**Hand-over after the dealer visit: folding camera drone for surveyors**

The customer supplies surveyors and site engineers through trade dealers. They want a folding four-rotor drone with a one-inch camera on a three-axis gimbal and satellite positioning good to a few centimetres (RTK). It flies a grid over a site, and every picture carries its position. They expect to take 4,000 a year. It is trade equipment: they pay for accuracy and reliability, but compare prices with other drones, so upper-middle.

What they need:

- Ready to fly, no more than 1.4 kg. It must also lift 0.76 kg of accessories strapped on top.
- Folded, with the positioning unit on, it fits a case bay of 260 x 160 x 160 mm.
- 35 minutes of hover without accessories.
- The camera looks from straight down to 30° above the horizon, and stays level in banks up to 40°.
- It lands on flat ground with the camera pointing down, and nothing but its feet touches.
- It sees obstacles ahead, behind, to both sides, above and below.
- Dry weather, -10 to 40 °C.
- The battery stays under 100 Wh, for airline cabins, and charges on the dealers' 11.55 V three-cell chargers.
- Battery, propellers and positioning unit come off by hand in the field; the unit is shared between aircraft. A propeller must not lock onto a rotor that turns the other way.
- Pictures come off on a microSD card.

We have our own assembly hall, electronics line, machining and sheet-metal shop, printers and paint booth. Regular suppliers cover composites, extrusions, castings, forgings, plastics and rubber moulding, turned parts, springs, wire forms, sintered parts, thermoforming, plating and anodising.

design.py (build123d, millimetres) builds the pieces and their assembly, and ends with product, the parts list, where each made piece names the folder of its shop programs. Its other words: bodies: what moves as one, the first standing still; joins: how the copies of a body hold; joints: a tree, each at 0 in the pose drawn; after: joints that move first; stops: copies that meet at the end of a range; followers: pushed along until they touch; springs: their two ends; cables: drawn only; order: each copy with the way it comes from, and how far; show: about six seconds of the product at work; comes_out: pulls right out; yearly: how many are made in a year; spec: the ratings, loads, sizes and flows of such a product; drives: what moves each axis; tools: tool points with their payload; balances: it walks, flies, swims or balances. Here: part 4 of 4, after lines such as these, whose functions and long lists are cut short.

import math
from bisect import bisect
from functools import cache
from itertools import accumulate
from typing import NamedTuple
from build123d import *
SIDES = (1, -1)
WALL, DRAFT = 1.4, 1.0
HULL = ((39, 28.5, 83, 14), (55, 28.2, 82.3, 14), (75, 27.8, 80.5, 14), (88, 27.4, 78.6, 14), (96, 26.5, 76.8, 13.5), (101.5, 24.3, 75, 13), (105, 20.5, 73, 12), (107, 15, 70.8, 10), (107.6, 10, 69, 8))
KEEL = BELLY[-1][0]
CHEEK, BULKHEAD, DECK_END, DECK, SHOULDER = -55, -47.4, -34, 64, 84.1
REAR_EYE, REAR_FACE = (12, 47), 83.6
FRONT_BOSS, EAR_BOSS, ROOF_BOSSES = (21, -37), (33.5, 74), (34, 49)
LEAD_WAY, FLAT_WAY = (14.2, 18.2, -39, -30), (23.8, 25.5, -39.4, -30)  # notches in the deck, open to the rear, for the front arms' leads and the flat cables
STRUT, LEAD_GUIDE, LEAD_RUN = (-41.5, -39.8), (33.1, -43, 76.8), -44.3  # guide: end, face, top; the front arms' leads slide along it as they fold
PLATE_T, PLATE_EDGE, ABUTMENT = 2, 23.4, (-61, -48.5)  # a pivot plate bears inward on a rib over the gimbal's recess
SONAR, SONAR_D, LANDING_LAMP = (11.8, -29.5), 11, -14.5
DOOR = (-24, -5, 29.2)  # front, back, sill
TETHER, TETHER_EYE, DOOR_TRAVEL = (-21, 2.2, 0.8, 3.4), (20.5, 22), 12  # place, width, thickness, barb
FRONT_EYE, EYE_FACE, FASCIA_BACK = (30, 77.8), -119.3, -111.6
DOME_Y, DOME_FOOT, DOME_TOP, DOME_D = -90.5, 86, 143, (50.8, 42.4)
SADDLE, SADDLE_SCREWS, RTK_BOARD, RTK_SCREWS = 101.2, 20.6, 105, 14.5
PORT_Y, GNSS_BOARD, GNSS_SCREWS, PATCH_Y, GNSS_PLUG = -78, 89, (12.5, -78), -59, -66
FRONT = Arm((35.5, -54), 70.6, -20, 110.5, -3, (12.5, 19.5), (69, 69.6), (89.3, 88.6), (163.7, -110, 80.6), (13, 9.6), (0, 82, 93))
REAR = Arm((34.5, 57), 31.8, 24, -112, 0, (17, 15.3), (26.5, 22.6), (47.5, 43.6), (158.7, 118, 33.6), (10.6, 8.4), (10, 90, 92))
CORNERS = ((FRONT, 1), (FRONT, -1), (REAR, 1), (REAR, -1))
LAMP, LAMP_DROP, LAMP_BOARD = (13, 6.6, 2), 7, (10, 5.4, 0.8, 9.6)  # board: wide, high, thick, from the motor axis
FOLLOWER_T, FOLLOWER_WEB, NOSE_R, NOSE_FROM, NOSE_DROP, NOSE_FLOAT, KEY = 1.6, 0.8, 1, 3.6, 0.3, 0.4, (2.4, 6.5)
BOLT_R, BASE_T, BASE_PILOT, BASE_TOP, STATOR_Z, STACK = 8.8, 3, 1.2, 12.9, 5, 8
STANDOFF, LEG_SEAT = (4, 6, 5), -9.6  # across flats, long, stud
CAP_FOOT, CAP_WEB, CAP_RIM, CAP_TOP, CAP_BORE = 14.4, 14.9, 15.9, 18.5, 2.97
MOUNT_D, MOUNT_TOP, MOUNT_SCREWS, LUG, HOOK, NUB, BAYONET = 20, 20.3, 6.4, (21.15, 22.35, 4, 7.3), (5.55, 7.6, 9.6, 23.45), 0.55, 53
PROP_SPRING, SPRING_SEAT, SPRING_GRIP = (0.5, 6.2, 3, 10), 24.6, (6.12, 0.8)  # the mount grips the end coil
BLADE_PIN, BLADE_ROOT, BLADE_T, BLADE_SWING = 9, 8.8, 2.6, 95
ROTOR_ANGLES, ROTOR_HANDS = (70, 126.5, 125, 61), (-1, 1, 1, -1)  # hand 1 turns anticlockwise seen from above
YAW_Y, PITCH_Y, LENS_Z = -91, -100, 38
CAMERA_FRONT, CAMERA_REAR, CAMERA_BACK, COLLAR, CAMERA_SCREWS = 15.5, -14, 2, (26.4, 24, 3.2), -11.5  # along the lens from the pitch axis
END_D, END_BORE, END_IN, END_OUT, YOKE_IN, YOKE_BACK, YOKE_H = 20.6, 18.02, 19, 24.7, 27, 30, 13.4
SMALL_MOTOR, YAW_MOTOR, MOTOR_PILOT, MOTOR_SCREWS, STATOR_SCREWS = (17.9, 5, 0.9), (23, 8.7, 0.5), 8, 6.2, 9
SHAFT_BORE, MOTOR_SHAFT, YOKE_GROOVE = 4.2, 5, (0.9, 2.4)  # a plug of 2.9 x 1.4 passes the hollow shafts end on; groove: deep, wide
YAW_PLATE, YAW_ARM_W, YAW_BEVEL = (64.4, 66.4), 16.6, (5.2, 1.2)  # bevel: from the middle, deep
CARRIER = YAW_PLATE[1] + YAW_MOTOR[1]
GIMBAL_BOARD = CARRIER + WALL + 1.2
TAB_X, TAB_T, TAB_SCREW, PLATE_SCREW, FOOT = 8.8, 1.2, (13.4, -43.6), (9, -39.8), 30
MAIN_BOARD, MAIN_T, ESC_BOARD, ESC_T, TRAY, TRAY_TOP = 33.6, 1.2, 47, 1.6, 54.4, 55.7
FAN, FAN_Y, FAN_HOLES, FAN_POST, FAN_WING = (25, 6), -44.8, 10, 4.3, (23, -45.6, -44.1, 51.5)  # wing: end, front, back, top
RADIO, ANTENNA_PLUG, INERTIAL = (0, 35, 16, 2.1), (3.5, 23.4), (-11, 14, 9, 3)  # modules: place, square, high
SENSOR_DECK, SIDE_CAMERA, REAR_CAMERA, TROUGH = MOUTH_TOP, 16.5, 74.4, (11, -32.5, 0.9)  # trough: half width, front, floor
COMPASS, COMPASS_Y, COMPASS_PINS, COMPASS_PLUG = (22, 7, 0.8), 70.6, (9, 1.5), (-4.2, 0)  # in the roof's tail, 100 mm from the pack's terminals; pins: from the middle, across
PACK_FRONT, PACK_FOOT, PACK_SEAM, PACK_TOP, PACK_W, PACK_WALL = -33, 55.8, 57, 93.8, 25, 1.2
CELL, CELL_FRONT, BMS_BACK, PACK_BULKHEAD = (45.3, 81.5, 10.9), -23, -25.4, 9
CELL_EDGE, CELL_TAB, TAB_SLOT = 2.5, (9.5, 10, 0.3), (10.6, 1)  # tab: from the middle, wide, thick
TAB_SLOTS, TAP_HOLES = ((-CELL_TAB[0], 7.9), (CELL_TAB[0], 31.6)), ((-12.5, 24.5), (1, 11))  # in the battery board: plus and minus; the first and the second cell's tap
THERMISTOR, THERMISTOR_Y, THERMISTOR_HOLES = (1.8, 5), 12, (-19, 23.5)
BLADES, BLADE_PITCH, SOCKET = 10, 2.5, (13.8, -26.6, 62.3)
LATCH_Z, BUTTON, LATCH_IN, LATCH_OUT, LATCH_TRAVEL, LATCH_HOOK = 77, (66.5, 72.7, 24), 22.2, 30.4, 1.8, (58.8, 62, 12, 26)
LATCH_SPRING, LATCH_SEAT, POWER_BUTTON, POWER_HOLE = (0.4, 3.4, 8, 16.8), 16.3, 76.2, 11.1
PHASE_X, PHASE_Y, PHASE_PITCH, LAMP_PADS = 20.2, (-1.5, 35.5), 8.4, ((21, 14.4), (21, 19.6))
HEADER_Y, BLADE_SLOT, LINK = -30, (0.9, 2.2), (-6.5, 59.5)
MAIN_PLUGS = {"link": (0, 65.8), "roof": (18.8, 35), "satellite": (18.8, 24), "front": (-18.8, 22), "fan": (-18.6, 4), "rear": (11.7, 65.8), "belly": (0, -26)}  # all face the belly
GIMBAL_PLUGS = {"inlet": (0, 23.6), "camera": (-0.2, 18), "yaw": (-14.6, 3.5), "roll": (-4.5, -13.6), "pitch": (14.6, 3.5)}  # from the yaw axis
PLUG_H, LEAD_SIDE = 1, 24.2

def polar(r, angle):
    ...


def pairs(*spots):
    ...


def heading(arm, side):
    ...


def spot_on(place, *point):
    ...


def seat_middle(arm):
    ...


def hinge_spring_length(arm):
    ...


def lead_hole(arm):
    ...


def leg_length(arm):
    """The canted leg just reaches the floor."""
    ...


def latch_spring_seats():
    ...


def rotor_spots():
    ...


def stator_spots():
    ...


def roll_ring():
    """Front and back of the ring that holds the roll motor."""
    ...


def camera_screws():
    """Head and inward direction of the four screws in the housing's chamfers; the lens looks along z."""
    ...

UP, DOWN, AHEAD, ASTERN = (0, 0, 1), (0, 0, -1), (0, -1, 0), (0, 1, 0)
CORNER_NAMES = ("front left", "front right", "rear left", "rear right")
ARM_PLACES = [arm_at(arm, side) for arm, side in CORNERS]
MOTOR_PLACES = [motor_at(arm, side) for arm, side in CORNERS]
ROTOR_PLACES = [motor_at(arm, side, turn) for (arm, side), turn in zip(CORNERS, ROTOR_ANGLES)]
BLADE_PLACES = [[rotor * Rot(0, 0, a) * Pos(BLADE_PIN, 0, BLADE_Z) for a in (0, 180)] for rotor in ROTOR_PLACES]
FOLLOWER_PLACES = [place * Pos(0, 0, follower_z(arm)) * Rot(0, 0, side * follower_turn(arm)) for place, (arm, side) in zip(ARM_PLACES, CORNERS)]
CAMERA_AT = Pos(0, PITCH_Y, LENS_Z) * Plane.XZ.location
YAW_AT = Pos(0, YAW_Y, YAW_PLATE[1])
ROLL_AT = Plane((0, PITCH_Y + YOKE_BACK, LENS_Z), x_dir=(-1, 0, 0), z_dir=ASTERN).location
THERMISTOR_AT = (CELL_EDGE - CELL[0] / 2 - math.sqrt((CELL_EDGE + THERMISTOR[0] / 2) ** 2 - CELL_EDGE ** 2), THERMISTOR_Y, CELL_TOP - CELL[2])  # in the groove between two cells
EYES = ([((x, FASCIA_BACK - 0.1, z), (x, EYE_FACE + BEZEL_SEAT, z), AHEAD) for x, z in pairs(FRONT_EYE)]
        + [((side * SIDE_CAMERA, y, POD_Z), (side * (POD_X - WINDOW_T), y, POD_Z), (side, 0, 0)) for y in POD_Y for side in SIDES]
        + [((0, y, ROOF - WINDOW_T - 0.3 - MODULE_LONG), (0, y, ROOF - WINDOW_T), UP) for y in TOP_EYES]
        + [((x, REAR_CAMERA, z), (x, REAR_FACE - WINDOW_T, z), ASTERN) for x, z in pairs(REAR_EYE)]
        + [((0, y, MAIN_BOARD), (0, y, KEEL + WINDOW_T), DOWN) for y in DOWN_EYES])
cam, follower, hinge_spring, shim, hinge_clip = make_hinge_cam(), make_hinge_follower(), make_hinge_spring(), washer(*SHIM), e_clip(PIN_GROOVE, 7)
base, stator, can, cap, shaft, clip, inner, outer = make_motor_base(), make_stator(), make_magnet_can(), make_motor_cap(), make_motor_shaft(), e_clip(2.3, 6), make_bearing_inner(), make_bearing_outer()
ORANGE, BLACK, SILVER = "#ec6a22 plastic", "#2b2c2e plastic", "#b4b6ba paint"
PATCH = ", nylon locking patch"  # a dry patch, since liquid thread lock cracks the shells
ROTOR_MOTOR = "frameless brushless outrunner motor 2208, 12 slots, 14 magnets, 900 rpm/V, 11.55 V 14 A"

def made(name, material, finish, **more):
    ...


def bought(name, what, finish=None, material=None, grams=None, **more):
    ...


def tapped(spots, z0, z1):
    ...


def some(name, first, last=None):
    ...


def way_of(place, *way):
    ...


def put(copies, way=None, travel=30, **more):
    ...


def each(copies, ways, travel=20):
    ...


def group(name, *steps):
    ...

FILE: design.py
class Corner:
    """The copies of one arm with its motor and propeller."""

    def __init__(self, k):
        self.k, self.name, (self.arm, self.side), self.hand = k, CORNER_NAMES[k], CORNERS[k], ROTOR_HANDS[k]
        turn, twin = "CCW" if self.hand > 0 else "CW", ROTOR_HANDS[:k].count(self.hand)
        self.link, self.strip = f"{self.name.capitalize()} arm-1", f"{self.name.capitalize()} strip-1"
        self.leg, self.antenna = f"{self.name.split()[0].capitalize()} leg-{k % 2 + 1}", some("Leg antenna", k + 1) * (k < 2)
        self.mount, self.hub, self.blades = f"{turn} propeller mount-{twin + 1}", f"{turn} propeller hub-{twin + 1}", some(f"{turn} blade", 2 * twin + 1, 2 * twin + 2)
        self.up, self.down, self.out = way_of(MOTOR_PLACES[k], *UP), way_of(MOTOR_PLACES[k], *DOWN), way_of(ARM_PLACES[k], 1, 0, 0)
        self.body, self.rotor, self.fold, self.spin = f"{self.name} arm", f"{self.name} propeller", f"{self.name} fold", f"{self.name} rotor"
        self.swings = [f"{self.name} blade {n}" for n in (1, 2)]

    def one(self, name):
        return f"{name}-{self.k + 1}"

    def all(self, name, count):
        return some(name, count * self.k + 1, count * (self.k + 1))

    def stowed(self):
        """Hub across the arm, and both blades laid back along it."""
        splay, near, far = self.arm.stow
        turn = (heading(self.arm, self.side) - self.side * splay - ROTOR_ANGLES[self.k] + 180) % 180 - 90
        first = 1 if (ROTOR_ANGLES[self.k] + turn - heading(self.arm, self.side)) % 360 < 180 else -1
        inner = first * self.side * math.copysign(1, self.arm.fold) > 0
        angles = (near, far) if inner else (far, near)
        return {self.spin: turn, self.swings[0]: first * angles[0], self.swings[1]: -first * angles[1]}

    def before(self):
        """The rear arm folds first, so that the front leg can pass."""
        return {**self.stowed(), **({**(rear := Corner(self.k + 2)).stowed(), rear.fold: abs(REAR.fold)} if self.arm is FRONT else {})}

    def bodies(self):
        return {self.body: [self.link, self.strip, self.leg, *self.antenna, *map(self.one, ("Lamp lens", "Lamp board", "Motor base", "Motor stator", "Hinge spring")), *self.all("Motor standoff", 3), *self.all("Leg screw", 3), *self.all("Bearing outer ring", 2)],
                f"{self.name} follower": [self.one("Hinge follower")],
                self.rotor: [*map(self.one, ("Motor rotor", "Motor cap", "Motor shaft", "Shaft clip", "Preload washer", "Propeller spring", "Hub plate")), self.mount, self.hub,
                             *[copy for name in ("Mount screw", "Blade pin", "Rivet washer", "Blade washer", "Bearing inner ring") for copy in self.all(name, 2)]],
                **{name: [blade] for name, blade in zip(self.swings, self.blades)}}

    def joints(self):
        pivot, axis = list(FOLLOWER_PLACES[self.k].position), [0, 0, self.side * math.copysign(1, self.arm.fold)]
        return [{"name": self.fold, "type": "hinge", "on": "airframe", "moves": self.body, "at": pivot, "axis": axis, "range": [0, abs(self.arm.fold)], "after": self.before(), "lifted": True, "holds_by": [self.one("Hinge follower"), self.one("Hinge cam")]},
                {"name": f"{self.name} detent", "type": "slide", "on": self.body, "moves": f"{self.name} follower", "at": pivot, "axis": UP, "range": [0, 1.2]},
                {"name": self.spin, "type": "hinge", "on": self.body, "moves": self.rotor, "at": list(MOTOR_PLACES[self.k].position), "axis": self.up},
                *[{"name": name, "type": "hinge", "on": self.rotor, "moves": name, "at": list(place.position), "axis": self.up, "range": [-BLADE_SWING, BLADE_SWING], "holds_by": pair}
                  for name, place, *pair in zip(self.swings, BLADE_PLACES[self.k], self.all("Blade washer", 2), self.blades)]]

    def joins(self):
        one = self.one  # each strip is bonded along its two tongues, which leave 0.1 for the adhesive
        return [[self.strip, self.link, "glue"], [one("Lamp lens"), self.link, "glue"], [one("Lamp board"), one("Lamp lens"), "glue"], *[[a, self.leg, "glue"] for a in self.antenna],
                [one("Motor stator"), one("Motor base"), "glue"], *[[ring, one("Motor base"), "press"] for ring in self.all("Bearing outer ring", 2)],
                [one("Propeller spring"), self.mount, "press"], [one("Motor shaft"), one("Motor cap"), "press"], [one("Motor rotor"), one("Motor cap"), "glue"], [one("Shaft clip"), one("Motor shaft"), "snap"],
                [one("Hinge clip"), one("Hinge cam"), "snap"], *[[*pair, "stake"] for pair in zip(self.all("Blade pin", 2), self.all("Rivet washer", 2))],
                [self.hub, self.mount, "snap"]]  # a bayonet that its spring latches

    def springs(self):
        follower, rotor = FOLLOWER_PLACES[self.k], ROTOR_PLACES[self.k]
        return [{"copy": self.one("Hinge spring"), "from": [f"{self.name} follower", spot_on(follower, 0, 0, FOLLOWER_WEB)], "to": [self.body, spot_on(follower, 0, 0, FOLLOWER_WEB + hinge_spring_length(self.arm))]},
                {"copy": self.one("Propeller spring"), "from": [self.rotor, spot_on(rotor, 0, 0, CAP_TOP)], "to": [self.rotor, spot_on(rotor, 0, 0, SPRING_SEAT)]}]

    def built(self):
        """Motor, lamp and arm, each put together aside."""
        one, name, rings = self.one, self.name, list(zip(self.all("Bearing outer ring", 2), self.all("Bearing inner ring", 2)))
        return [group(f"{name} bell", put(one("Motor cap")), put(one("Motor shaft"), self.up, 35), put(one("Motor rotor"), self.down), put(self.mount, self.up), put(self.all("Mount screw", 2), self.up), put(one("Propeller spring"), self.up)),
                group(f"{name} motor", put(one("Motor base")), put(list(rings[0]), self.down), put(list(rings[1]), self.up), put(one("Motor stator"), self.up), put(one("Preload washer"), self.up), put(f"@{name} bell", self.up, 40), put(one("Shaft clip"), way_of(ROTOR_PLACES[self.k], -1, 0, 0))),
                group(f"{name} lamp", put(one("Lamp lens")), put(one("Lamp board"), [-v for v in self.out], 10)),
                *[group(f"{name} leg", put(self.leg), put(a, self.up, 75)) for a in self.antenna],
                group(f"{name} limb", put(self.link), put(f"@{name} motor", self.up), put(self.all("Motor standoff", 3), self.down), put(f"@{name} lamp", self.out), put(self.strip, DOWN), put(f"@{name} leg" if self.antenna else self.leg, self.down), put(self.all("Leg screw", 3), self.down, 90),
                      put(one("Hinge spring"), DOWN), put(one("Hinge follower"), DOWN), put(one("Hinge cam"), DOWN), put(one("Hinge shim"), UP), put(one("Hinge clip"), [-v for v in self.out], 15))]

    def fitted(self):
        """The propeller is riveted aside, then pushed on and twisted."""
        return [group(f"{self.name} prop", put(self.hub), put(self.all("Rivet washer", 2), self.down), put(self.blades, self.up), put(self.all("Blade washer", 2), self.up),
                      put(self.one("Hub plate"), self.up), put(self.all("Blade pin", 2), self.up)),
                put(f"@{self.name} prop", self.up, turn={"at": list(MOTOR_PLACES[self.k].position), "axis": self.up, "angle": self.hand * BAYONET})]

    def leads(self):
        """Three phase leads, the lamp's pair and, in front, the antenna's coax: through the beam, round the hub, through a loop and on to the boards.
        As a front arm folds, 19 mm of its leads slide along the guide into the nose, where their loop over the strut rises by half of that; they are fixed in the deck's notch."""
        arm, s, front = self.arm, self.side, self.arm is FRONT
        at = lambda body, place, point, way: [body, spot_on(place, point[0], s * point[1], point[2]), way_of(place, way[0], s * way[1], way[2])]
        in_motor, in_arm = (lambda p, w: at(self.body, MOTOR_PLACES[self.k], p, w)), (lambda p, w: at(self.body, ARM_PLACES[self.k], p, w))
        fixed = lambda p, w: ["airframe", (s * p[0], *p[1:]), (s * w[0], *w[1:])]
        (hx, hy), (length, middle, _), back, (px, py) = lead_hole(arm), seat_middle(arm), (-1, 0, 0), arm.pivot
        inward, out = math.copysign(1, hy), []
        for lane in range(-2 if front else -1, 3):
            z, y = arm.hub + (3 if front else 1.7) + 1.25 * lane, arm.offset + (1.5 * (lane - 1) if lane >= 0 else 2.9 * inward * (-1 if lane == -1 else 1))
            if lane >= 0:
                start = [in_motor((hx, hy + 1.4 * (lane - 1), STATOR_Z - 1.6), DOWN), in_motor((hx, hy + 1.4 * (lane - 1), -1.4), DOWN)]
            elif lane == -1:
                start = [in_arm((length + LAMP_BOARD[3], middle + inward * 2, arm.motor[2] - LAMP_DROP), back), in_arm((length - 2, middle + inward * 3.6, arm.motor[2] - 6.4), back)]
            else:
                start = [in_motor((0, 0, 57.5 - leg_length(arm)), UP), in_motor((0, 1, -13), UP), in_motor((-4, inward * 6, -8.6), (-0.7, 0.7 * inward, 0.1))]
            beam_run = [in_arm((length - 15, y, arm.motor[2] - (5.6 if lane > -2 else 7.2)), back), in_arm((length - 50, y, (arm.motor[2] - 5.6 + z) / 2), back), in_arm((24, arm.offset - 1.5, z), back), in_arm((15, arm.offset - 0.4, z), (-1, 0.2, 0)) if front else in_arm((13.6, arm.offset - 1.2, z), (-1, 0.1, 0))]
            if front:
                x, notch, level = (15.9, 16.9, 18, 19.3, 20.6)[lane + 2], (15 + 1.25 * (lane % 3), -36.5 if lane >= 0 else -34.9), (38.15, 39.05, 40.2, 41.5, 42.8)[lane + 2]
                r = (notch[1] - LEAD_RUN) / 2
                hinge = [in_arm((9.7, 2.4, z), (-0.24, 0.97, 0)), fixed((30.1, LEAD_RUN, z), back), fixed((25.6, LEAD_RUN, z), back), fixed((x, LEAD_RUN, 81.5), UP), fixed((x, LEAD_RUN + r, 81.5 + r), ASTERN),
                         fixed((x, notch[1], 81.5), DOWN), fixed((*notch, 68), DOWN), fixed((*notch, level + 16), DOWN), fixed((20.3, -40.9, level + 1.4), (1, 0, -0.5)), fixed((LEAD_SIDE, FRONT_BOSS[1], level), ASTERN)]
                pad = (PHASE_X, PHASE_Y[0] + (1 - lane) * PHASE_PITCH) if lane >= 0 else LAMP_PADS[0]
                end = [fixed((LEAD_SIDE, pad[1] - 7, level), ASTERN), fixed((*pad, ESC_BOARD), (-0.25, 0.25, 1))]
                if lane == -2:
                    end = [fixed((LEAD_SIDE, 13, level), ASTERN), fixed((LEAD_SIDE, 16.4, 34.8), DOWN), fixed((20.6, 17.4, MAIN_BOARD - 2.4), (-1, 0.5, 0)), fixed((8, ANTENNA_PLUG[1], MAIN_BOARD - 2), back), fixed((*ANTENNA_PLUG, MAIN_BOARD), (-0.7, 0, 0.7))]
            else:
                hinge = [in_arm((9.3, 3.2, z), (-0.2, 1, 0)), in_arm((6.4, 7.9, z + 0.6), (-0.78, 0.62, 0.35)), fixed((px - 1, py + 9.9, z + 3.2), (-1, 0, 0.85)),
                         fixed((px - 6.6, py + 14.6, z + 6.8), ASTERN), fixed((24.1, py + 18.4, z + 6.8), back), fixed((20.3, py + 14.6, z + 6.8), AHEAD), fixed((LEAD_SIDE, py + 1, z + 6.6), AHEAD)]  # a loop that pays out as the arm folds
                pad = (PHASE_X, PHASE_Y[1] + (lane - 1) * PHASE_PITCH) if lane >= 0 else LAMP_PADS[1]
                end = [fixed((LEAD_SIDE, pad[1] + 7, z + 6.6), AHEAD), fixed((*pad, ESC_BOARD), (-0.25, -0.25, 1))]
            colour = ("grey", "white", "red", "yellow", "black")[lane + 2]
            out.append({"d": 1.2 if lane >= 0 else 0.8, "finish": f"{colour if not front and lane < 0 else 'black'} rubber", "through": start + beam_run + hinge + end})
        return out


LIMBS = [Corner(k) for k in range(4)]


def run(d, *points, finish="#b8741a plastic"):
    """A cable whose points are (point, way) on the airframe, or (body, point, way)."""
    return {"d": d, "finish": finish, "through": [list(p) if isinstance(p[0], str) else ["airframe", *p] for p in points]}


def down_the_side(x, rank, plug, along_plug):
    """Down the back of the strut, through the deck's outer notch, along the wall and round the main board's edge to a plug on its belly face; taped to strut and wall."""
    (u, v), y, z = MAIN_PLUGS[plug], FLAT_WAY[2] + 0.3, 72.4 - 0.45 * rank
    s, notch, wall, level = math.copysign(1, u), -35.3 - 0.5 * rank, 25.4 + 0.4 * (rank % 2), 43 - 0.45 * (rank // 2)
    v, middle = v + along_plug, s * sum(FLAT_WAY[:2]) / 2
    return [((x, y, 83), DOWN), ((x, y, z + 4), DOWN), ((x + s * 4, y, z), (s, 0, 0)), ((s * 20, y, z), (s, 0, 0)), ((middle, notch, 66), DOWN), ((middle, notch, 52), DOWN), ((s * wall, -31, level), ASTERN),
            ((s * wall, v - 2, level), ASTERN), ((s * wall, v, 39), DOWN), ((s * 22.2, v, MAIN_BOARD - PLUG_H), (-s, 0, 0)), ((u, v, MAIN_BOARD), (-s, 0, 0.6))]


def belly_lead(x, y, z):
    """From a transducer or the landing lamp to the plug under the main board, in a loop that lets the belly be lifted off."""
    (u, v), s, level = MAIN_PLUGS["belly"], math.copysign(1, x), MAIN_BOARD - 2.6
    start = [((x, y, z), (-s, 0.5, 0.4)), ((s * 6, y + 6, z + 0.5), (-s * 0.3, 1, 0)), ((s * 4.6, LANDING_LAMP, level), ASTERN)] if x else [((x, y, z), (1, 0.6, 0.4))]
    return run(0.8, *start, ((s * 6.5, -8, level - 0.4), ASTERN), ((s * 4, -5.5, level - 0.4), (-s, 0, 0)), ((s * 1.5, -8, level - 0.4), AHEAD), ((u + s * 1.5, v + 4, level + 1), AHEAD), ((u + s * 1.5, v, MAIN_BOARD), (0, -1, 0.5)), finish="red rubber")


def cell_tab(x, cell, to, slot=None):
    """The 10 x 0.3 tabs of two cells, welded together in their pocket; or a pole's tab, which goes through its slot in the board."""
    z0, z1 = PACK_SEAM + (cell + 0.5) * CELL[2], PACK_SEAM + (slot if slot else (to + 0.5) * CELL[2])
    way = math.copysign(1, z1 - z0)
    points = [((x, CELL_FRONT, z0), AHEAD), *(((x, CELL_FRONT - 1, z), (0, 0, way)) for z in (z0 + way, z1 - way)), ((x, BMS_BACK, z1), AHEAD) if slot else ((x, CELL_FRONT, z1), ASTERN)]
    return run(CELL_TAB[2], *[("battery", *p) for p in points], finish="nickel")


def pack_wiring():
    """Minus, the two links and plus, from the top cell down; then the taps, the thermistor's lead and the button's."""
    ((left, plus), (right, minus)), ((x1, y1), (x2, y2)), (u, v) = TAB_SLOTS, TAP_HOLES, THERMISTOR_HOLES
    wire = lambda d, colour, *points: run(d, *[("battery", *p) for p in points], finish=f"{colour} rubber")
    edge, front = -CELL[0] / 2 - 0.05, SOCKET[1]
    return [cell_tab(right, 2, None, minus), cell_tab(left, 2, 1), cell_tab(right, 1, 0), cell_tab(left, 0, None, plus),
            wire(0.6, "white", ((x1, CELL_FRONT - 1, PACK_SEAM + y1), AHEAD), ((x1, BMS_BACK, PACK_SEAM + y1), AHEAD)),
            wire(0.6, "yellow", ((right - 3, BMS_BACK + 1.85, PACK_SEAM + y2), (-1, 0, 0)), ((x2 + 1.85, BMS_BACK + 1.85, PACK_SEAM + y2), (-1, 0, 0)), ((x2, BMS_BACK, PACK_SEAM + y2), AHEAD)),
            wire(0.6, "black", (THERMISTOR_AT, AHEAD), ((edge, CELL_FRONT + 1, THERMISTOR_AT[2]), AHEAD), ((edge, front, PACK_SEAM + v - 0.9), (0, -1, 0.2)), (((edge + u) / 2, front - 1.9, PACK_SEAM + v - 0.3), (1, 0, 0.2)), ((u, front, PACK_SEAM + v), ASTERN)),
            wire(0.8, "red", ((0, POWER_BUTTON, LATCH_Z), AHEAD), ((5, 68, 85), (0.5, -0.5, 0.7)), ((18.8, 57, 91.8), AHEAD), ((18.8, -24, 91.8), AHEAD), ((12, -29.2, 91.6), (-1, 0, 0)), ((0, -29.3, 87.4), DOWN), ((0, front, 84.6), ASTERN))]


def roof_cable(k):
    """One of seven branches of a flat cable: six from the roof's cameras, and one from the compass."""
    lanes = (3.4, -3.4, 5.8, -5.8, 1.2, -1.2, -7)
    lane, rank = lanes[k], sorted(lanes, reverse=True).index(lanes[k])
    s, low, floor = math.copysign(1, lane), SENSOR_DECK + 1.8 + 0.4 * (k // 2), SENSOR_DECK + TROUGH[2] + 0.3
    (x, y, z), _, way = EYES[2 + k]
    if k == 6:
        start = [((COMPASS_PLUG[0], COMPASS_Y, SENSOR_DECK + 1.3 + COMPASS[2]), (0, -1, 1)), ((s * 6.4, COMPASS_Y - 3, low + 0.4), (s, -1, 0)), ((s * 8.5, COMPASS_Y - 8, low), AHEAD)]
    elif way == UP:
        start = [((s * 4, y, z + 1.5), (s, 0, 0)), ((s * 6.8, y - 1, z), DOWN), ((s * 7.5, y - 5, low), AHEAD)]
    else:
        start = [((x + s * 0.5, y, z + 4), UP), ((x - s * 1.5, y, z + 5.2), (-s, 0, 0)), ((x - s * 4.5, y, z + 2), DOWN), ((x - s * 7, y - 4, low), AHEAD)]
    return run(0.3, *start, ((s * 8.5, 12.5, low), AHEAD), ((lane, -5, floor), AHEAD), ((lane, TROUGH[1], floor), AHEAD), *down_the_side(lane, rank, "roof", -0.5 * rank), finish="black plastic")


def front_cable(rank, x, z):
    """From a forward camera over the gimbal's recess and the strut."""
    lane, over = -9.4 + 0.6 * rank, SHOULDER + PLATE_T + 0.2
    return run(0.3, ((x, FASCIA_BACK - 0.1, z + 2), ASTERN), ((x * 0.93, -109, 83), (-x / 100, 0.2, 1)), ((x * 0.8, -103, 85.2), ASTERN), ((x * 0.7, -80, 85.2), ASTERN), ((lane, -57.5, over), ASTERN), ((lane, -43, over), ASTERN),
               *down_the_side(lane, rank, "front", -0.8 * rank), finish="black plastic")


def rear_cable(x, z):
    """From a rear camera through the frame's window and round the main board's rear edge."""
    (u, v), lane = MAIN_PLUGS["rear"], 8.8 + x / 30
    return run(0.3, ((x * 8 / 12, REAR_CAMERA + 1.5, z), (-x, 0, 0)), ((x * 5 / 12, 72, z - 2), (0.3 - x / 40, -1, -0.5)), ((lane, 70.4, 38), DOWN), ((lane, 70.4, MAIN_BOARD + 1), DOWN),
               ((lane + 0.6, 68.6, MAIN_BOARD - PLUG_H), (0.5, -1, 0)), ((u + x / 30, v, MAIN_BOARD), (0.4, -1, 0.6)))


def antenna_pigtail():
    """90 mm of coax: it is plugged with the saddle held beside the dome, and then lies in one turn under the antenna."""
    at = lambda r, a, z: (polar(r, a)[0], DOME_Y + polar(r, a)[1], z)
    turn = [(at(r, a, RTK_BOARD + z), (*polar(1, a + 90), slope)) for r, a, z, slope in ((14, -53, 3.8, 0), (15, 0, 5.2, 0), (15, 90, 5.2, 0), (15, 180, 5.2, 0), (14.4, 235, 3.4, -0.25))]
    return run(1.1, (at(14, -71, DOME_TOP - WALL - 29), DOWN), *turn, (at(13, 270, RTK_BOARD + 1), (1, 0, -0.5)), finish="black rubber")


def gimbal_plug(name):
    x, y = GIMBAL_PLUGS[name]
    return x, YAW_Y + y, GIMBAL_BOARD + 1

def gimbal_cable(end, x, d, lay=0.0):
    """From its plug on the gimbal board through the hollow shafts, the yaw arm's channel and the yoke's groove. A motor's cable is flat, 2.2 wide;
    the camera's is two bundles of eleven micro-coax strands, which twist loose in the shafts and lie in one slack turn under the idler's cover."""
    back, floor, (u, v, top), r = roll_ring()[1], YAW_PLATE[1] - 0.9 + d / 2, gimbal_plug(end), 3 * d + 0.1
    shaft, drop = YAW_Y + 1.4 - r, back - 1.3 + d / 2
    inward = Vector(x - u, shaft - v).normalized()
    points = [((u + lay, v, top), (inward.X, inward.Y, 0.6)), ((x - inward.X * 2.7, shaft - inward.Y * 2.7, top + 2.6), tuple(inward)), ((x, shaft, top - 0.1), DOWN),
              *(("yaw arm", (x, y, z), way) for y, z, way in ((shaft, floor + r, DOWN), (shaft + r, floor, ASTERN), (-73, floor, ASTERN), (-69.1, 63.4, (0, 0.35, -1)), (drop - 0.5, LENS_Z + 12, (0, 0.25, -1)), (drop, LENS_Z + 8, DOWN)))]
    if end == "roll":
        return run(d, *points, ("yaw arm", (x, back - 1.35, LENS_Z + 5), (0, -0.3, -1)))
    s = 1 if end == "pitch" else -1
    yoke = lambda a, b, way, z=lay: ("yoke", (s * a, PITCH_Y + b, LENS_Z + z), (s * way[0], *way[1:]))
    low, lane, groove = LENS_Z + 1.5 - r, 1.4 if s > 0 else 0.7, YOKE_IN + YOKE_GROOVE[0] / 2
    points += [("yaw arm", (x, drop + 0.3, low + r), DOWN), ("yaw arm", (x, drop + 0.3 - r, low), AHEAD), yoke(lane, groove + r, AHEAD, lay - 0.4), yoke(lane + r, groove, (1, 0, 0), lay - 0.4),
               yoke(9.4, groove, (1, 0, 0)), yoke(11.75, 26.6, (0.75, -0.66, 0)), yoke(18.25, 20.8, (0.75, -0.66, 0)), yoke(19.4, 18.2, AHEAD)]
    if end == "pitch":
        return run(d, *points, yoke(19.3, 9.7, AHEAD), yoke(20.3, 8.7, (1, 0, 0)), yoke(22.35, 8.7, (1, 0, 0)))
    coil = [(8.65, 0, 180), (6, 1.9, 110), (0, 6.4, 180), (-5.9, 0, 270), (0, -5.6, 0), (1.2, -5.6, 0), (4.05, -2.75, 90), (1.2, 0.1, 180)]
    points += [yoke(19.45, 13.65, AHEAD), yoke(21.9, 11.15, (1, 0, 0)), *(yoke(24.4, b + polar(lay, a - 90)[0], (0, *polar(1, a)), z + polar(lay, a - 90)[1]) for b, z, a in coil), yoke(21.9, -1.3, (-1, 0, 0))]
    inside = (((-16.6, lay, -1), (1, 0, 0)), ((-14.1, lay, 1.5), UP), ((-14.1 - lay, 3.2, 4.6), ASTERN), ((-12, 8.4, 3.8 + lay), (1, 1, 0)))
    return run(d, *points, *(("camera", (a, PITCH_Y + b, LENS_Z + z), way) for (a, b, z), way in inside), finish="black plastic")


AIRCRAFT = [
    put("Body-1"), *each(some("Sensor window", 3, 10), [way for _, _, way in EYES[2:10]]),
    group("roof sensors", put("Sensor bracket-1"), put([*some("Vision camera", 3, 8), "Compass board-1"], UP)),
    put("@roof sensors", DOWN, 70), put(some("Shell screw", 1, 2), DOWN, 70),
    put("Lower nose-1", UP, 60), put([*some("Shell screw", 3, 4), *some("Nose screw", 3, 4)], UP, 50),
    *[step for limb in LIMBS[:2] for step in (*limb.built(), put(f"@{limb.name} limb", UP, 50))],
    put(["Left pivot plate-1", "Right pivot plate-1"], UP), put(some("Nose screw", 5, 6), UP),
    group("navigation", put("Satellite board-1"), put(["Patch antenna-1", "Accessory socket-1"], UP)), put("@navigation", UP), put(some("Shell screw", 10, 11), UP),
    group("face", put("Fascia-1"), put(some("Vision camera", 1, 2), ASTERN), put(some("Lens bezel", 1, 2), AHEAD), put(some("Sensor window", 1, 2), AHEAD)), put("@face", AHEAD),
    # Leads and flat cables hang down the front corners of the open belly while the core goes in, and are then laid aft along the walls. All four arms' leads are soldered from below, past the frame's waist.
    # The main board goes up between the hanging cables and is screwed down; then their plugs are pressed on its belly face.
    group("controller", put("Motor controller board-1"), put("Battery connector-1", UP), put("Controller thermal pad-1", DOWN)),
    group("computer", put("Main board-1"), put(["Radio module-1", "Inertial module-1", "Gimbal connector-1", *some("Vision camera", 11, 12)], DOWN), put("Vision processor-1", UP), put("Processor thermal pad-1", UP)),
    group("core", put("Inner frame-1"), put("Fan-1", UP), put(some("Fan screw", 1, 2), AHEAD), put(some("Vision camera", 9, 10), ASTERN), put("@controller", UP), put("Battery tray-1", UP), put(some("Tray screw", 1, 4), UP)),
    put("@core", DOWN, 40),
    *[step for limb in LIMBS[2:] for step in (*limb.built(), put(f"@{limb.name} limb", DOWN, 40))],
    put("@computer", DOWN), put(some("Main board screw", 1, 4), DOWN),
    group("belly", put("Belly cover-1"), put([*some("Ultrasonic transducer", 1, 2), "Landing lamp-1", "Heat spreader-1"], UP), put("Radio thermal pad-1", UP), put(some("Sensor window", 11, 12), DOWN)),
    put("@belly", DOWN), put(some("Belly screw", 1, 4), DOWN), put("Left port door-1", (1, 0, 0), 25), put("Right port door-1", (-1, 0, 0), 25),
    group("camera core", put("Camera back-1"), put("Sensor thermal pad-1", AHEAD), put("Lens module-1", AHEAD, 40), put(some("Small screw", 3, 4), AHEAD, 40)),
    group("camera", put("Camera housing-1"), put("@camera core", ASTERN, 40), *each(some("Gimbal screw", 7, 10), [way_of(CAMERA_AT, *-Vector(way)) for _, way in camera_screws()]), put("Lens ring-1", AHEAD), put("Camera window-1", AHEAD)),
    group("idler", put("Trunnion-1"), put("Cable sleeve-1", (-1, 0, 0)), put(["Idler inner ring-1", "Idler outer ring-1"], (1, 0, 0))),
    # Cables go into the gimbal while their way is open: end on through the roll shaft and the yaw shaft, before the yaw arm is screwed on and any cap is bonded; the pitch motor hangs on its cable beside its eye.
    # The camera's cable has a plug at each end. It is strung through the idler and plugged before the camera is closed, just ahead of the yoke, and its spare length is coiled under the cover.
    group("roll drive", put("Yaw arm-1"), put(["Roll stator-1", "Roll rotor-1"], ASTERN), put("Yoke-1", AHEAD, 40), put(some("Gimbal screw", 4, 6), AHEAD, 50)),
    group("gimbal", put("Gimbal carrier-1"), put(["Yaw stator-1", "Yaw rotor-1"], DOWN), put("Gimbal board-1", UP), put(some("Yaw motor screw", 1, 3), UP), put("@roll drive", DOWN), put(some("Gimbal screw", 1, 3), DOWN),
          put("@camera", AHEAD, 50), put(["Pitch stator-1", "Pitch rotor-1"], (1, 0, 0)), put("Pitch screw-1", (1, 0, 0)), put("@idler", (-1, 0, 0)),
          put("Yoke cover-1", (1, 0, 0)), put("Yoke cover-2", (-1, 0, 0)), put("Gimbal cap-1", path=[[0, 1, 0], [0, 0, -30]]),
          put(some("Damper", 1, 2), UP), *[put(copy, path=[[-side * 4, 0, 0], [0, 0, -30]]) for copy, side in zip((*some("Damper", 3, 4), "Left damper tab-1", "Right damper tab-1"), SIDES * 2)]),  # from between the fork's eyes
    put("@gimbal", DOWN, 70), put("Connector plate-1", DOWN), put(some("Small screw", 1, 2), DOWN), put("Slotted cover-1", DOWN), put(some("Cover screw", 1, 2), DOWN),
    group("hood", put("Nose cover-1"), put("Top vent-1", UP), put(some("Thread insert", 1, 2), UP)), put("@hood", UP, 40), put([*some("Nose screw", 1, 2), *some("Shell screw", 5, 6)], DOWN, 60),
    group("receiver", put("RTK board-1"), put("Accessory plug-1", DOWN)),
    group("saddle", put("Dome saddle-1"), put("@receiver", UP), put(some("Shell screw", 12, 13), UP)),
    group("dome", put("Dome-1"), put("RTK antenna-1", DOWN, 60), put(some("Vent mesh", 1, 2), DOWN), put("@saddle", DOWN), put(some("Shell screw", 7, 9), DOWN), put(some("Retaining washer", 1, 2), DOWN)), put("@dome", UP),
    *[step for k in (1, 2) for step in (group(f"thumb screw {k}", put(f"Thumb screw-{k}"), put(f"Thumb knob-{k}", UP)), put(f"@thumb screw {k}", UP, 60))],
    *[step for limb in LIMBS for step in limb.fitted()]]
PACK = [
    group("guard", put("Battery board-1"), put("Battery socket-1", AHEAD)),
    group("cells", put("Cell-1"), *each(some("Cell", 2, 3), [UP] * 2), put("Cell thermistor-1", (-1, 0, 0)), put("Swelling pad-1", UP), put("Tab holder-1", AHEAD), put("@guard", AHEAD)),
    group("stack", put("Battery lid-1"), put("@cells", UP, 40)),
    group("pack", put("Battery case-1"), put("Power button-1", path=[[0, -6, 0], [0, 0, -40]]),
          *[put(f"Battery latch-{k + 1}", path=[[-side * 5, 0, 0], [0, 0, -40]]) for k, side in enumerate(SIDES)],
          put(some("Latch spring", 1, 2), DOWN, 40), put("@stack", DOWN, 45))]  # each spring is squeezed on its pin and let into its seat

product = {
    "name": "Folding RTK camera quadcopter drone",
    "yearly": 4000,
    "pieces": {name: piece for entry in [
        *[made(name, "PC-ABS", ORANGE) for name in ("Body", "Belly cover", "Slotted cover", "Lower nose", "Nose cover", "Battery latch")], made("Thumb knob", "PA6", ORANGE),
        *[made(name, "PC-ABS V0", ORANGE) for name in ("Battery case", "Battery lid")], made("Tab holder", "PC-ABS V0", BLACK), made("Yoke cover", "PC-ABS", SILVER),
        *[made(name, "PC", ORANGE) for name in ("Dome", "Dome saddle")],
        *[made(f"{side} port door", "TPU", ORANGE) for side in ("Left", "Right")],
        made("Fascia", "PC", "#303338 plastic"), made("Top vent", "PC", "#111112 plastic"), made("Lamp lens", "PC", "#e4e6e6 plastic"), made("Battery tray", "PC-ABS V0", BLACK),
        *[made(f"{corner.capitalize()} {part}", "PA6-GF30", BLACK) for corner in CORNER_NAMES for part in ("arm", "strip")],
        *[made(name, "PA6-GF30", BLACK) for name in ("Left pivot plate", "Right pivot plate", "Sensor bracket", "Gimbal carrier", "CW propeller mount", "CCW propeller mount", "CW propeller hub", "CCW propeller hub", "Hub plate")],
        *[made(name, "PA6-GF30", "#4a4e52 plastic") for name in ("CW blade", "CCW blade")],
        *[made(name, "PC-ABS", BLACK) for name in ("Front leg", "Rear leg")],
        made("Damper", "silicone", "black rubber"),
        made("Inner frame", "aluminium A380", "aluminium"), made("Motor base", "aluminium A380", "aluminium"), made("Yaw arm", "aluminium A380", "#46484c paint"),
        *[made(name, "aluminium A380", SILVER) for name in ("Yoke", "Camera housing", "Camera back")],
        *[made(name, "aluminium 6061-T6", "anodised aluminium") for name in ("Gimbal cap", "Lens ring", "Trunnion")],
        made("Motor cap", "aluminium 6061-T6", "#d0402a anodised"), made("Lens bezel", "aluminium 6061-T6", "#e2602c anodised"),
        made("Motor shaft", "stainless steel 420", "stainless steel"), made("Blade pin", "stainless steel 304", "stainless steel", set=True),
        *[made(name, "alloy steel 42CrMo4", "blackened steel") for name in ("Hinge cam", "Hinge follower")],
        *[made(name, "spring steel", "blackened steel") for name in ("Hinge spring", "Propeller spring", "Latch spring")],
        *[made(name, "stainless steel 304", "stainless steel") for name in ("Left damper tab", "Right damper tab", "Connector plate")],
        made("Heat spreader", "aluminium 5052-H32", "aluminium"),
        *[made(name, "FR4", "green plastic") for name in ("Motor controller board", "Main board", "Satellite board", "RTK board", "Gimbal board", "Battery board", "Lamp board", "Compass board")],
        bought("Shell screw", "TAPPING 2.2x6.5"), bought("Nose screw", "TAPPING 2.2x9.5"), bought("Belly screw", "TAPPING 2.2x13"),
        bought("Main board screw", "ISO7045 M2x4" + PATCH), bought("Cover screw", "ISO7045 M2x6" + PATCH), bought("Tray screw", "ISO7045 M2x8" + PATCH), bought("Fan screw", "ISO7045 M2x10" + PATCH),
        bought("Small screw", "ISO7045 M1.6x4" + PATCH), bought("Yaw motor screw", "ISO7045 M1.6x6" + PATCH), bought("Pitch screw", "ISO7380 M2.5x10" + PATCH),
        bought("Motor standoff", "hex standoff M2 x 6, 4 across flats, male and female, stud 5" + PATCH, "zinc steel", "steel",
               threads=[{"male": male, "d": 2, "pitch": 0.4, "from": [0, 0, a], "to": [0, 0, b]} for male, a, b in ((True, 0, -STANDOFF[2]), (False, STANDOFF[1], STANDOFF[1] - 4.8))]),
        bought("Leg screw", "ISO4762 M2x5" + PATCH, "blackened steel"), bought("Mount screw", "ISO10642 M2x5" + PATCH, "blackened steel"),
        bought("Gimbal screw", "countersunk screw ISO 7046 M1.6x5" + PATCH, "blackened steel", "steel", threads=[{"male": True, "d": 1.6, "pitch": 0.35, "from": [0, 0, -0.7], "to": [0, 0, -5]}]),
        bought("Thumb screw", "ISO4762 M3x6"), bought("Thread insert", "INSERT M3x4"), bought("Shaft clip", "DIN6799 2.3"), bought("Hinge clip", "DIN6799 3.2"),
        bought("Retaining washer", "nylon retaining washer for M3, 6 x 0.5, gripping the thread", "white plastic", "PA6"), bought("Rivet washer", "shim washer 2.5 x 5 x 0.3", "stainless steel", "stainless steel 304"),
        bought("Preload washer", "wave washer 3.1 x 4.9, 0.5 free, 5 N at 0.3", "steel", "spring steel", flexible=True), bought("Blade washer", "wave washer 3.1 x 6, 0.5 free, 3 N at 0.3", "stainless steel", "stainless spring steel 301", flexible=True),
        bought("Hinge shim", "shim ring DIN 988 4 x 8 x 0.2", "stainless steel", "stainless steel 304"),
        *[bought(f"Bearing {ring} ring", "flanged ball bearing F683ZZ 3 x 7 x 3, extended inner ring", "steel", "bearing steel 100Cr6", grams) for ring, grams in (("inner", 0.2), ("outer", 0.3))],
        *[bought(f"Idler {ring} ring", "ball bearing 6701ZZ 12 x 18 x 4", "steel", "bearing steel 100Cr6", grams) for ring, grams in (("inner", 1.2), ("outer", 1.9))],
        bought("Motor stator", ROTOR_MOTOR, "copper", "electrical steel M270-35A", 21), bought("Motor rotor", ROTOR_MOTOR, "#26272a paint", "steel", 13),
        *[entry for axis, size, grams in (("Yaw", YAW_MOTOR, 7), ("Roll", SMALL_MOTOR, 3), ("Pitch", SMALL_MOTOR, 3)) for what in [f"brushless gimbal motor {size[0]:.0f} x {size[1]:.0f} with hollow shaft of {MOTOR_SHAFT}, bearings, stop pin and Hall angle encoder, 11.55 V 0.5 A"] for entry in (
            bought(f"{axis} stator", what, "#8e9094 paint", "aluminium", grams, **({"threads": tapped(stator_spots(), size[1], 0.8 * size[1] - 0.95)} if axis == "Yaw" else {})),
            bought(f"{axis} rotor", what, "#8e9094 paint", "steel", grams, **({"threads": tapped(rotor_spots(), 0, 0.42 * size[1])} if axis != "Pitch" else {})))],
        bought("Lens module", "camera module, 1 inch 20 MP sensor, 29 mm equivalent f/2.8 to f/11 lens, four MIPI lanes, exposure signal, with SPI inertial chip, 5 V 1.5 W", "#1c1e22 plastic", "glass", 34),
        bought("Camera window", "coated glass window 26.6 x 1.1", "clear", "glass"), bought("Sensor window", "tinted glass window 10.5 x 0.8", "#16181b glass", "glass"),
        bought("Vision camera", "global-shutter camera module 8 x 8 with one serial LVDS lane, 3.3 V 0.1 W", "black plastic", "plastic", 0.6),
        bought("Ultrasonic transducer", "ultrasonic transducer 40 kHz, 10 mm, in a rubber sleeve", "#55534f paint", "aluminium", 1.2), bought("Landing lamp", "LED module with lens, 5 V 1 W", "#8c9094 plastic", "plastic", 0.8),
        bought("Fan", "fan 25 x 25 x 6, 5 V 0.5 W", "black plastic", "plastic", 4.5), bought("Vision processor", "vision and video processor with its memory, clock and converters in one package, BGA 15 x 15, 5 V 5 W", "black plastic", "plastic", 1.2),
        bought("Radio module", "shielded control and video radio module 16 x 16, 900 MHz, 2.4 and 5.8 GHz, two antenna ports, 5 V 2 W", "nickel", "plastic", 1.5),
        bought("Inertial module", "six-axis inertial module 9 x 9 x 3, damped in silicone, SPI, 3.3 V", "black plastic", "plastic", 0.8),
        *[bought(name, f"self-adhesive thermal gap pad {thick} mm, 5 W/mK", "#5aa8d8 rubber", "silicone") for name, thick in (("Controller thermal pad", 2), ("Processor thermal pad", 1.5), ("Radio thermal pad", 2), ("Sensor thermal pad", 2))],
        bought("Battery connector", "blade header, 10 blades at 2.5, 15 A each", "black plastic", "brass", 3), bought("Battery socket", "blade socket, 10 ways at 2.5, 15 A each", "black plastic", "brass", 2.5),
        bought("Cell thermistor", "NTC thermistor 10 kOhm, epoxy bead 1.8 x 5 on insulated leads", "black plastic", "plastic", 0.1), bought("Swelling pad", "soft self-adhesive foam 36 x 76 x 3", "black rubber", "foam"),
        bought("Cable sleeve", "silicone tube 5 x 4, 7 long", "black rubber", "silicone"),
        bought("Gimbal connector", "board-to-board connector pair, 34 ways at 0.4, with foam pad", "black plastic", "plastic", 0.3),
        bought("Accessory socket", "upright USB-C socket", "stainless steel", "stainless steel 304", 0.8), bought("Accessory plug", "upright USB-C plug", "stainless steel", "stainless steel 304", 1),
        bought("Patch antenna", "ceramic GNSS patch antenna 18 x 18 x 4", "#d8c8a8 plastic", "ceramic", 6), bought("RTK antenna", "multiband GNSS helix antenna 32 x 29, on 90 mm of coax with a U.FL plug", "#b8741a plastic", "plastic", 11),
        bought("Leg antenna", "printed dipole antenna 900 MHz, 2.4 and 5.8 GHz", "green plastic", "FR4", 0.6), bought("Vent mesh", "etched honeycomb mesh 14 x 5.4 x 0.3", "black paint", "stainless steel 304"),
        bought("Cell", "lithium polymer pouch cell 3.85 V 7.1 Ah (three in series: 11.55 V, 82 Wh)", "aluminium", "aluminium", 106), bought("Power button", "push button switch 11 mm with LED ring", "#3a3c40 plastic", "plastic", 1),
    ] for name, piece in entry.items()},
    "bodies": {
        "airframe": ["Body-1"],
        **{name: copies for limb in LIMBS for name, copies in limb.bodies().items()},
        "yaw arm": ["Yaw arm-1", "Yaw rotor-1", "Roll stator-1", "Gimbal cap-1", *some("Gimbal screw", 1, 3)],
        "yoke": ["Yoke-1", "Roll rotor-1", "Pitch stator-1", "Idler outer ring-1", *some("Yoke cover", 1, 2), *some("Gimbal screw", 4, 6)],
        "camera": ["Camera housing-1", "Camera back-1", "Lens module-1", "Sensor thermal pad-1", "Lens ring-1", "Camera window-1", "Pitch rotor-1", "Pitch screw-1", "Trunnion-1", "Cable sleeve-1", "Idler inner ring-1", *some("Gimbal screw", 7, 10), *some("Small screw", 3, 4)],
        "battery": ["Battery case-1", "Battery lid-1", "Battery board-1", "Battery socket-1", "Power button-1", "Tab holder-1", "Cell thermistor-1", "Swelling pad-1", *some("Cell", 1, 3), *some("Latch spring", 1, 2)],
        "left latch": ["Battery latch-1"], "right latch": ["Battery latch-2"], "left door": ["Left port door-1"], "right door": ["Right port door-1"]},
    "joints": [
        *[joint for limb in LIMBS for joint in limb.joints()],
        {"name": "gimbal yaw", "type": "hinge", "on": "airframe", "moves": "yaw arm", "at": list(YAW_AT.position), "axis": UP, "range": [-100, 100]},
        {"name": "gimbal roll", "type": "hinge", "on": "yaw arm", "moves": "yoke", "at": list(ROLL_AT.position), "axis": AHEAD, "range": [-45, 45]},
        {"name": "gimbal pitch", "type": "hinge", "on": "yoke", "moves": "camera", "at": list(CAMERA_AT.position), "axis": [-1, 0, 0], "range": [-135, 45]},
        *[{"name": name, "type": "slide", "on": "airframe", "moves": name, "at": [side * HULL[0][1], sum(DOOR[:2]) / 2, MAIN_BOARD], "axis": [side, 0, 0], "range": [0, DOOR_TRAVEL]} for name, side in zip(("left door", "right door"), SIDES)],
        {"name": "battery", "type": "slide", "on": "airframe", "moves": "battery", "at": [0, 20, LATCH_Z], "axis": ASTERN, "range": [0, 120], "comes_out": True, "after": {"left latch": LATCH_TRAVEL, "right latch": LATCH_TRAVEL}},
        *[{"name": name, "type": "slide", "on": "battery", "moves": name, "at": [side * PACK_W, sum(BUTTON[:2]) / 2, LATCH_Z], "axis": [-side, 0, 0], "range": [0, LATCH_TRAVEL]} for name, side in zip(("left latch", "right latch"), SIDES)]],
    "stops": [{"joint": limb.fold, "at": at, "between": [limb.link, "Lower nose-1" if limb.arm is FRONT else "Belly cover-1"]} for limb in LIMBS for at in (0, abs(limb.arm.fold))],
    "followers": [{"joint": f"{limb.name} detent", "between": [limb.one("Hinge follower"), limb.one("Hinge cam")], "toward": -1} for limb in LIMBS],
    "springs": [*[spring for limb in LIMBS for spring in limb.springs()],
                *[{"copy": f"Latch spring-{k + 1}", **{end: [body, [side * x, sum(BUTTON[:2]) / 2, LATCH_Z]] for end, body, x in zip(("from", "to"), ("battery", name), latch_spring_seats())}}
                  for k, (name, side) in enumerate(zip(("left latch", "right latch"), SIDES))]],
    "joins": [
        *[join for limb in LIMBS for join in limb.joins()],
        ["Fascia-1", "Lower nose-1", "glue"], ["Top vent-1", "Nose cover-1", "glue"], ["Compass board-1", "Sensor bracket-1", "glue"],
        *[[bezel, "Fascia-1", "glue"] for bezel in some("Lens bezel", 1, 2)],
        *[[window, seat, "glue"] for window, seat in zip(some("Sensor window", 1, 12), ["Fascia-1"] * 2 + ["Body-1"] * 8 + ["Belly cover-1"] * 2)],
        *[[camera, seat, "glue"] for camera, seat in zip(some("Vision camera", 1, 10), ["Fascia-1"] * 2 + ["Sensor bracket-1"] * 6 + ["Inner frame-1"] * 2)],
        *[[unit, "Main board-1", "solder"] for unit in (*some("Vision camera", 11, 12), "Radio module-1", "Inertial module-1")],
        *[[unit, "Belly cover-1", "glue"] for unit in (*some("Ultrasonic transducer", 1, 2), "Landing lamp-1", "Heat spreader-1")],
        ["Controller thermal pad-1", "Motor controller board-1", "glue"], ["Processor thermal pad-1", "Vision processor-1", "glue"], ["Radio thermal pad-1", "Heat spreader-1", "glue"], ["Sensor thermal pad-1", "Camera back-1", "glue"],
        ["Battery connector-1", "Motor controller board-1", "solder"], ["Vision processor-1", "Main board-1", "solder"], ["Gimbal connector-1", "Main board-1", "solder"],
        ["Patch antenna-1", "Satellite board-1", "solder"], ["Accessory socket-1", "Satellite board-1", "solder"], ["Accessory plug-1", "RTK board-1", "solder"], ["Battery socket-1", "Battery board-1", "solder"],
        ["RTK antenna-1", "Dome-1", "glue"], *[[mesh, "Dome-1", "glue"] for mesh in some("Vent mesh", 1, 2)],
        *[join for k in (1, 2) for join in ([f"Thread insert-{k}", "Nose cover-1", "press"], [f"Thumb knob-{k}", f"Thumb screw-{k}", "press"])],  # the insert is heat-set; the knurls of insert and head are drawn smooth
        ["Battery lid-1", "Battery case-1", "glue"], ["Swelling pad-1", "Cell-3", "glue"], ["Cell-1", "Battery lid-1", "glue"], ["Cell-2", "Cell-1", "glue"], ["Cell-3", "Cell-2", "glue"], ["Cell thermistor-1", "Cell-2", "glue"], ["Tab holder-1", "Cell-2", "glue"], ["Battery board-1", "Tab holder-1", "glue"], ["Power button-1", "Battery case-1", "glue"],
        *[[damper, other, "snap"] for damper, eye in zip(some("Damper", 1, 4), ("Lower nose-1", "Lower nose-1", "Left damper tab-1", "Right damper tab-1")) for other in (eye, "Gimbal carrier-1")],
        ["Roll stator-1", "Yaw arm-1", "glue"], ["Pitch stator-1", "Yoke-1", "glue"], ["Idler outer ring-1", "Yoke-1", "glue"], ["Trunnion-1", "Camera housing-1", "glue"], ["Cable sleeve-1", "Trunnion-1", "press"],
        ["Gimbal cap-1", "Yaw arm-1", "glue"], *[[cover, "Yoke-1", "glue"] for cover in some("Yoke cover", 1, 2)], ["Lens ring-1", "Camera housing-1", "glue"], ["Camera window-1", "Lens ring-1", "glue"]],
    "drives": [
        *[{"joint": limb.spin, "by": [limb.one("Motor stator"), limb.one("Motor rotor")], "rated": 0.075, "peak": 0.14, "speed": 54000} for limb in LIMBS],
        {"joint": "gimbal yaw", "by": ["Yaw stator-1", "Yaw rotor-1"], "rated": 0.02, "peak": 0.04, "speed": 200},
        {"joint": "gimbal roll", "by": ["Roll stator-1", "Roll rotor-1"], "rated": 0.01, "peak": 0.02, "speed": 200},
        {"joint": "gimbal pitch", "by": ["Pitch stator-1", "Pitch rotor-1"], "rated": 0.01, "peak": 0.02, "speed": 300}],
    "balances": True,
    "tools": [{"on": "Camera window-1", "at": spot_on(CAMERA_AT, 0, 0, CAMERA_FRONT + COLLAR[2]), "payload_kg": 0}, {"on": "Body-1", "at": [0, (FRONT.motor[1] + REAR.motor[1]) / 2, HULL[-1][0]], "payload_kg": 0.76}],  # up to the greatest take-off mass of 2 kg, strapped on the roof midway between the rotors
    # Rails. VBAT, 11.55 V: three cells through two 30 A fuses, the battery board's protection transistors and four 15 A blades a pole; 12 A in hover, 25 A at 2 kg, 56 A at full thrust.
    # Fused branches of VBAT: 0.25 A for the arm lamps and 3 A for the main board, on the motor controller; 1.5 A for the gimbal, on the main board.
    # Step-down converters on the main board: 5 V, 2.3 A for vision processor, radio, landing lamp, fan, satellite board and dome; 3.3 V, 0.7 A for flight controller, sensors, card and vision cameras.
    # On the gimbal board: 5 V, 0.36 A for the camera and for the 3.3 V regulator of controller and encoders. On the satellite board: a 0.35 A resettable fuse and 1.5 ohms in the dome's 5 V. The compass takes the main board's 3.3 V; the other boards make their own.
    # Rotor motors: four sensorless three-phase bridges on the motor controller, three 22 AWG PTFE leads through each arm, 4 A in hover and 14 A in bursts.
    # Arm lamps: a pair through each arm; they are white and always lit
    # Gimbal motors: three drivers on the gimbal board at VBAT, 0.5 A each; each motor's cable carries its phases and its Hall encoder, and has a plug of its own.
    # Camera: a cable through the shafts and the trunnion, with 5 V, the inertial chip's bus to the gimbal's controller, and four video lanes that go on by the flat cable to the vision processor.
    # Time: the camera's exposure signal and both receivers' pulses go to one timer of the flight controller, and the exposure on to the RTK receiver's event input.
    # Cells: two taps and a thermistor to the battery board's monitor. Fan: a switch on the main board. Compass: the flight controller's I2C bus, by the roof's plug.
    # Vision cameras: one lane each to the processor; the roof's six, the front pair and the rear pair share a plug each, and the downward pair is soldered to the main board.
    # Radio: a module on the main board, with a serial line to the flight controller, USB to the processor and coax to both legs. Transducers and landing lamp: a driver, an amplifier and a switch, by one plug.
    # No brakes and no stop button: the sticks disarm by radio, and the power button turns off the pack.
    "cables": [
        *[lead for limb in LIMBS for lead in limb.leads()],
        *[roof_cable(k) for k in range(7)],
        *[front_cable(rank, *eye) for rank, eye in enumerate(pairs(FRONT_EYE)[::-1])],
        *[rear_cable(*eye) for eye in pairs(REAR_EYE)],
        run(0.4, ((0, GNSS_PLUG, GNSS_BOARD), (-1, 0.5, -0.6)), ((-6, PATCH_Y, GNSS_BOARD - PLUG_H), ASTERN), ((-7.8, -42.6, GNSS_BOARD - PLUG_H), ASTERN), *down_the_side(-7.8, 7, "satellite", 0), finish="black plastic"),
        run(0.8, ((*LINK, ESC_BOARD), DOWN), ((*LINK, 42), DOWN), ((-4.6, 62.6, 39), (0.6, 1, 0)), ((0, 68.2, 38.2), (0, 1, -0.3)), ((0, 71.3, 35), DOWN), ((0, 68.6, MAIN_BOARD - 1.3), AHEAD),
            ((*MAIN_PLUGS["link"], MAIN_BOARD), (0, -1, 0.9)), finish="black rubber"),
        run(0.8, ((-FAN[0] / 2, -42.2, 38.4), (-1, 0, 0)), ((-20.4, -42.2, 38.4), (-1, 0, 0)), ((-25, -37.5, 38.5), ASTERN), ((-25, MAIN_PLUGS["fan"][1] - 3, 38.5), ASTERN), ((-25, MAIN_PLUGS["fan"][1], 35.4), DOWN),
            ((-22, MAIN_PLUGS["fan"][1], MAIN_BOARD - 1.3), (1, 0, 0)), ((*MAIN_PLUGS["fan"], MAIN_BOARD), (1, 0, 0.7)), finish="red rubber"),
        *[belly_lead(*start) for start in (*pairs((*SONAR, KEEL + 6)), (0, LANDING_LAMP, KEEL + 3.8))],
        antenna_pigtail(),
        *pack_wiring(),
        *[run(0.4, ((x, PLATE_SCREW[1] - 2.3, FOOT + 1), AHEAD), ((x, -50, FOOT + 2), (0, -1, 0.3)), ((x, -55.5, 42), UP), ((x, -57.2, 74), UP), ((x, -62, GIMBAL_BOARD + 1 + PLUG_H), AHEAD), ((x, *gimbal_plug("inlet")[1:]), (0, -1, -0.5)), finish="black plastic") for x in (-2, 0, 2)],
        run(0.3, ((-11.4, YAW_Y, CARRIER - 1), (-1, 0, 0)), ((-20, YAW_Y + 3, CARRIER + 1), UP), ((-18, YAW_Y + 3.5, GIMBAL_BOARD + 1 + PLUG_H), (1, 0, 0)), (gimbal_plug("yaw"), (1, 0, -0.5))),
        gimbal_cable("roll", 0.7, 0.3), gimbal_cable("pitch", 1.3, 0.3), *[gimbal_cable("camera", lay - 0.7, 0.8, lay) for lay in (-0.42, 0.42)]],
    "order": [*[step for step in AIRCRAFT if "group" in step], group("aircraft", *[step for step in AIRCRAFT if "put" in step]), *PACK,
              put("@pack"), put("@aircraft", AHEAD, 125, aside={"Battery latch-1": [-LATCH_TRAVEL, 0, 0], "Battery latch-2": [LATCH_TRAVEL, 0, 0]})],  # it is the pack that slides in, from behind
    "show": [
        {"move": {**{limb.spin: limb.hand * 720 for limb in LIMBS}, "gimbal pitch": -90}, "seconds": 1.5, "steady": True},
        {"move": {**{limb.spin: limb.hand * 1440 for limb in LIMBS}, "gimbal pitch": -30, "gimbal yaw": 70, "gimbal roll": 25}, "seconds": 1.2, "steady": True},
        {"move": {**{limb.spin: limb.hand * 2160 for limb in LIMBS}, "gimbal pitch": 15, "gimbal yaw": -70, "gimbal roll": -25}, "seconds": 1.2, "steady": True},
        {"move": {**{joint: angle + limb.hand * 2520 * (joint == limb.spin) for limb in LIMBS for joint, angle in limb.stowed().items()}, "gimbal pitch": 0, "gimbal yaw": 0, "gimbal roll": 0}, "seconds": 1},
        {"move": {limb.fold: abs(limb.arm.fold) for limb in LIMBS[2:]}, "seconds": 0.8},
        {"move": {limb.fold: abs(limb.arm.fold) for limb in LIMBS[:2]}, "seconds": 0.8}],
    "spec": {"grams": 1237, "volts": 11.55, "watts": 140, "run_hours": 0.58, "celsius": [-10, 40], "use": "outdoor",
             "loads": [{"on": limb.hub, "newtons": 7.5, "way": limb.up} for limb in LIMBS]},  # full thrust, at 9,000 rpm
}
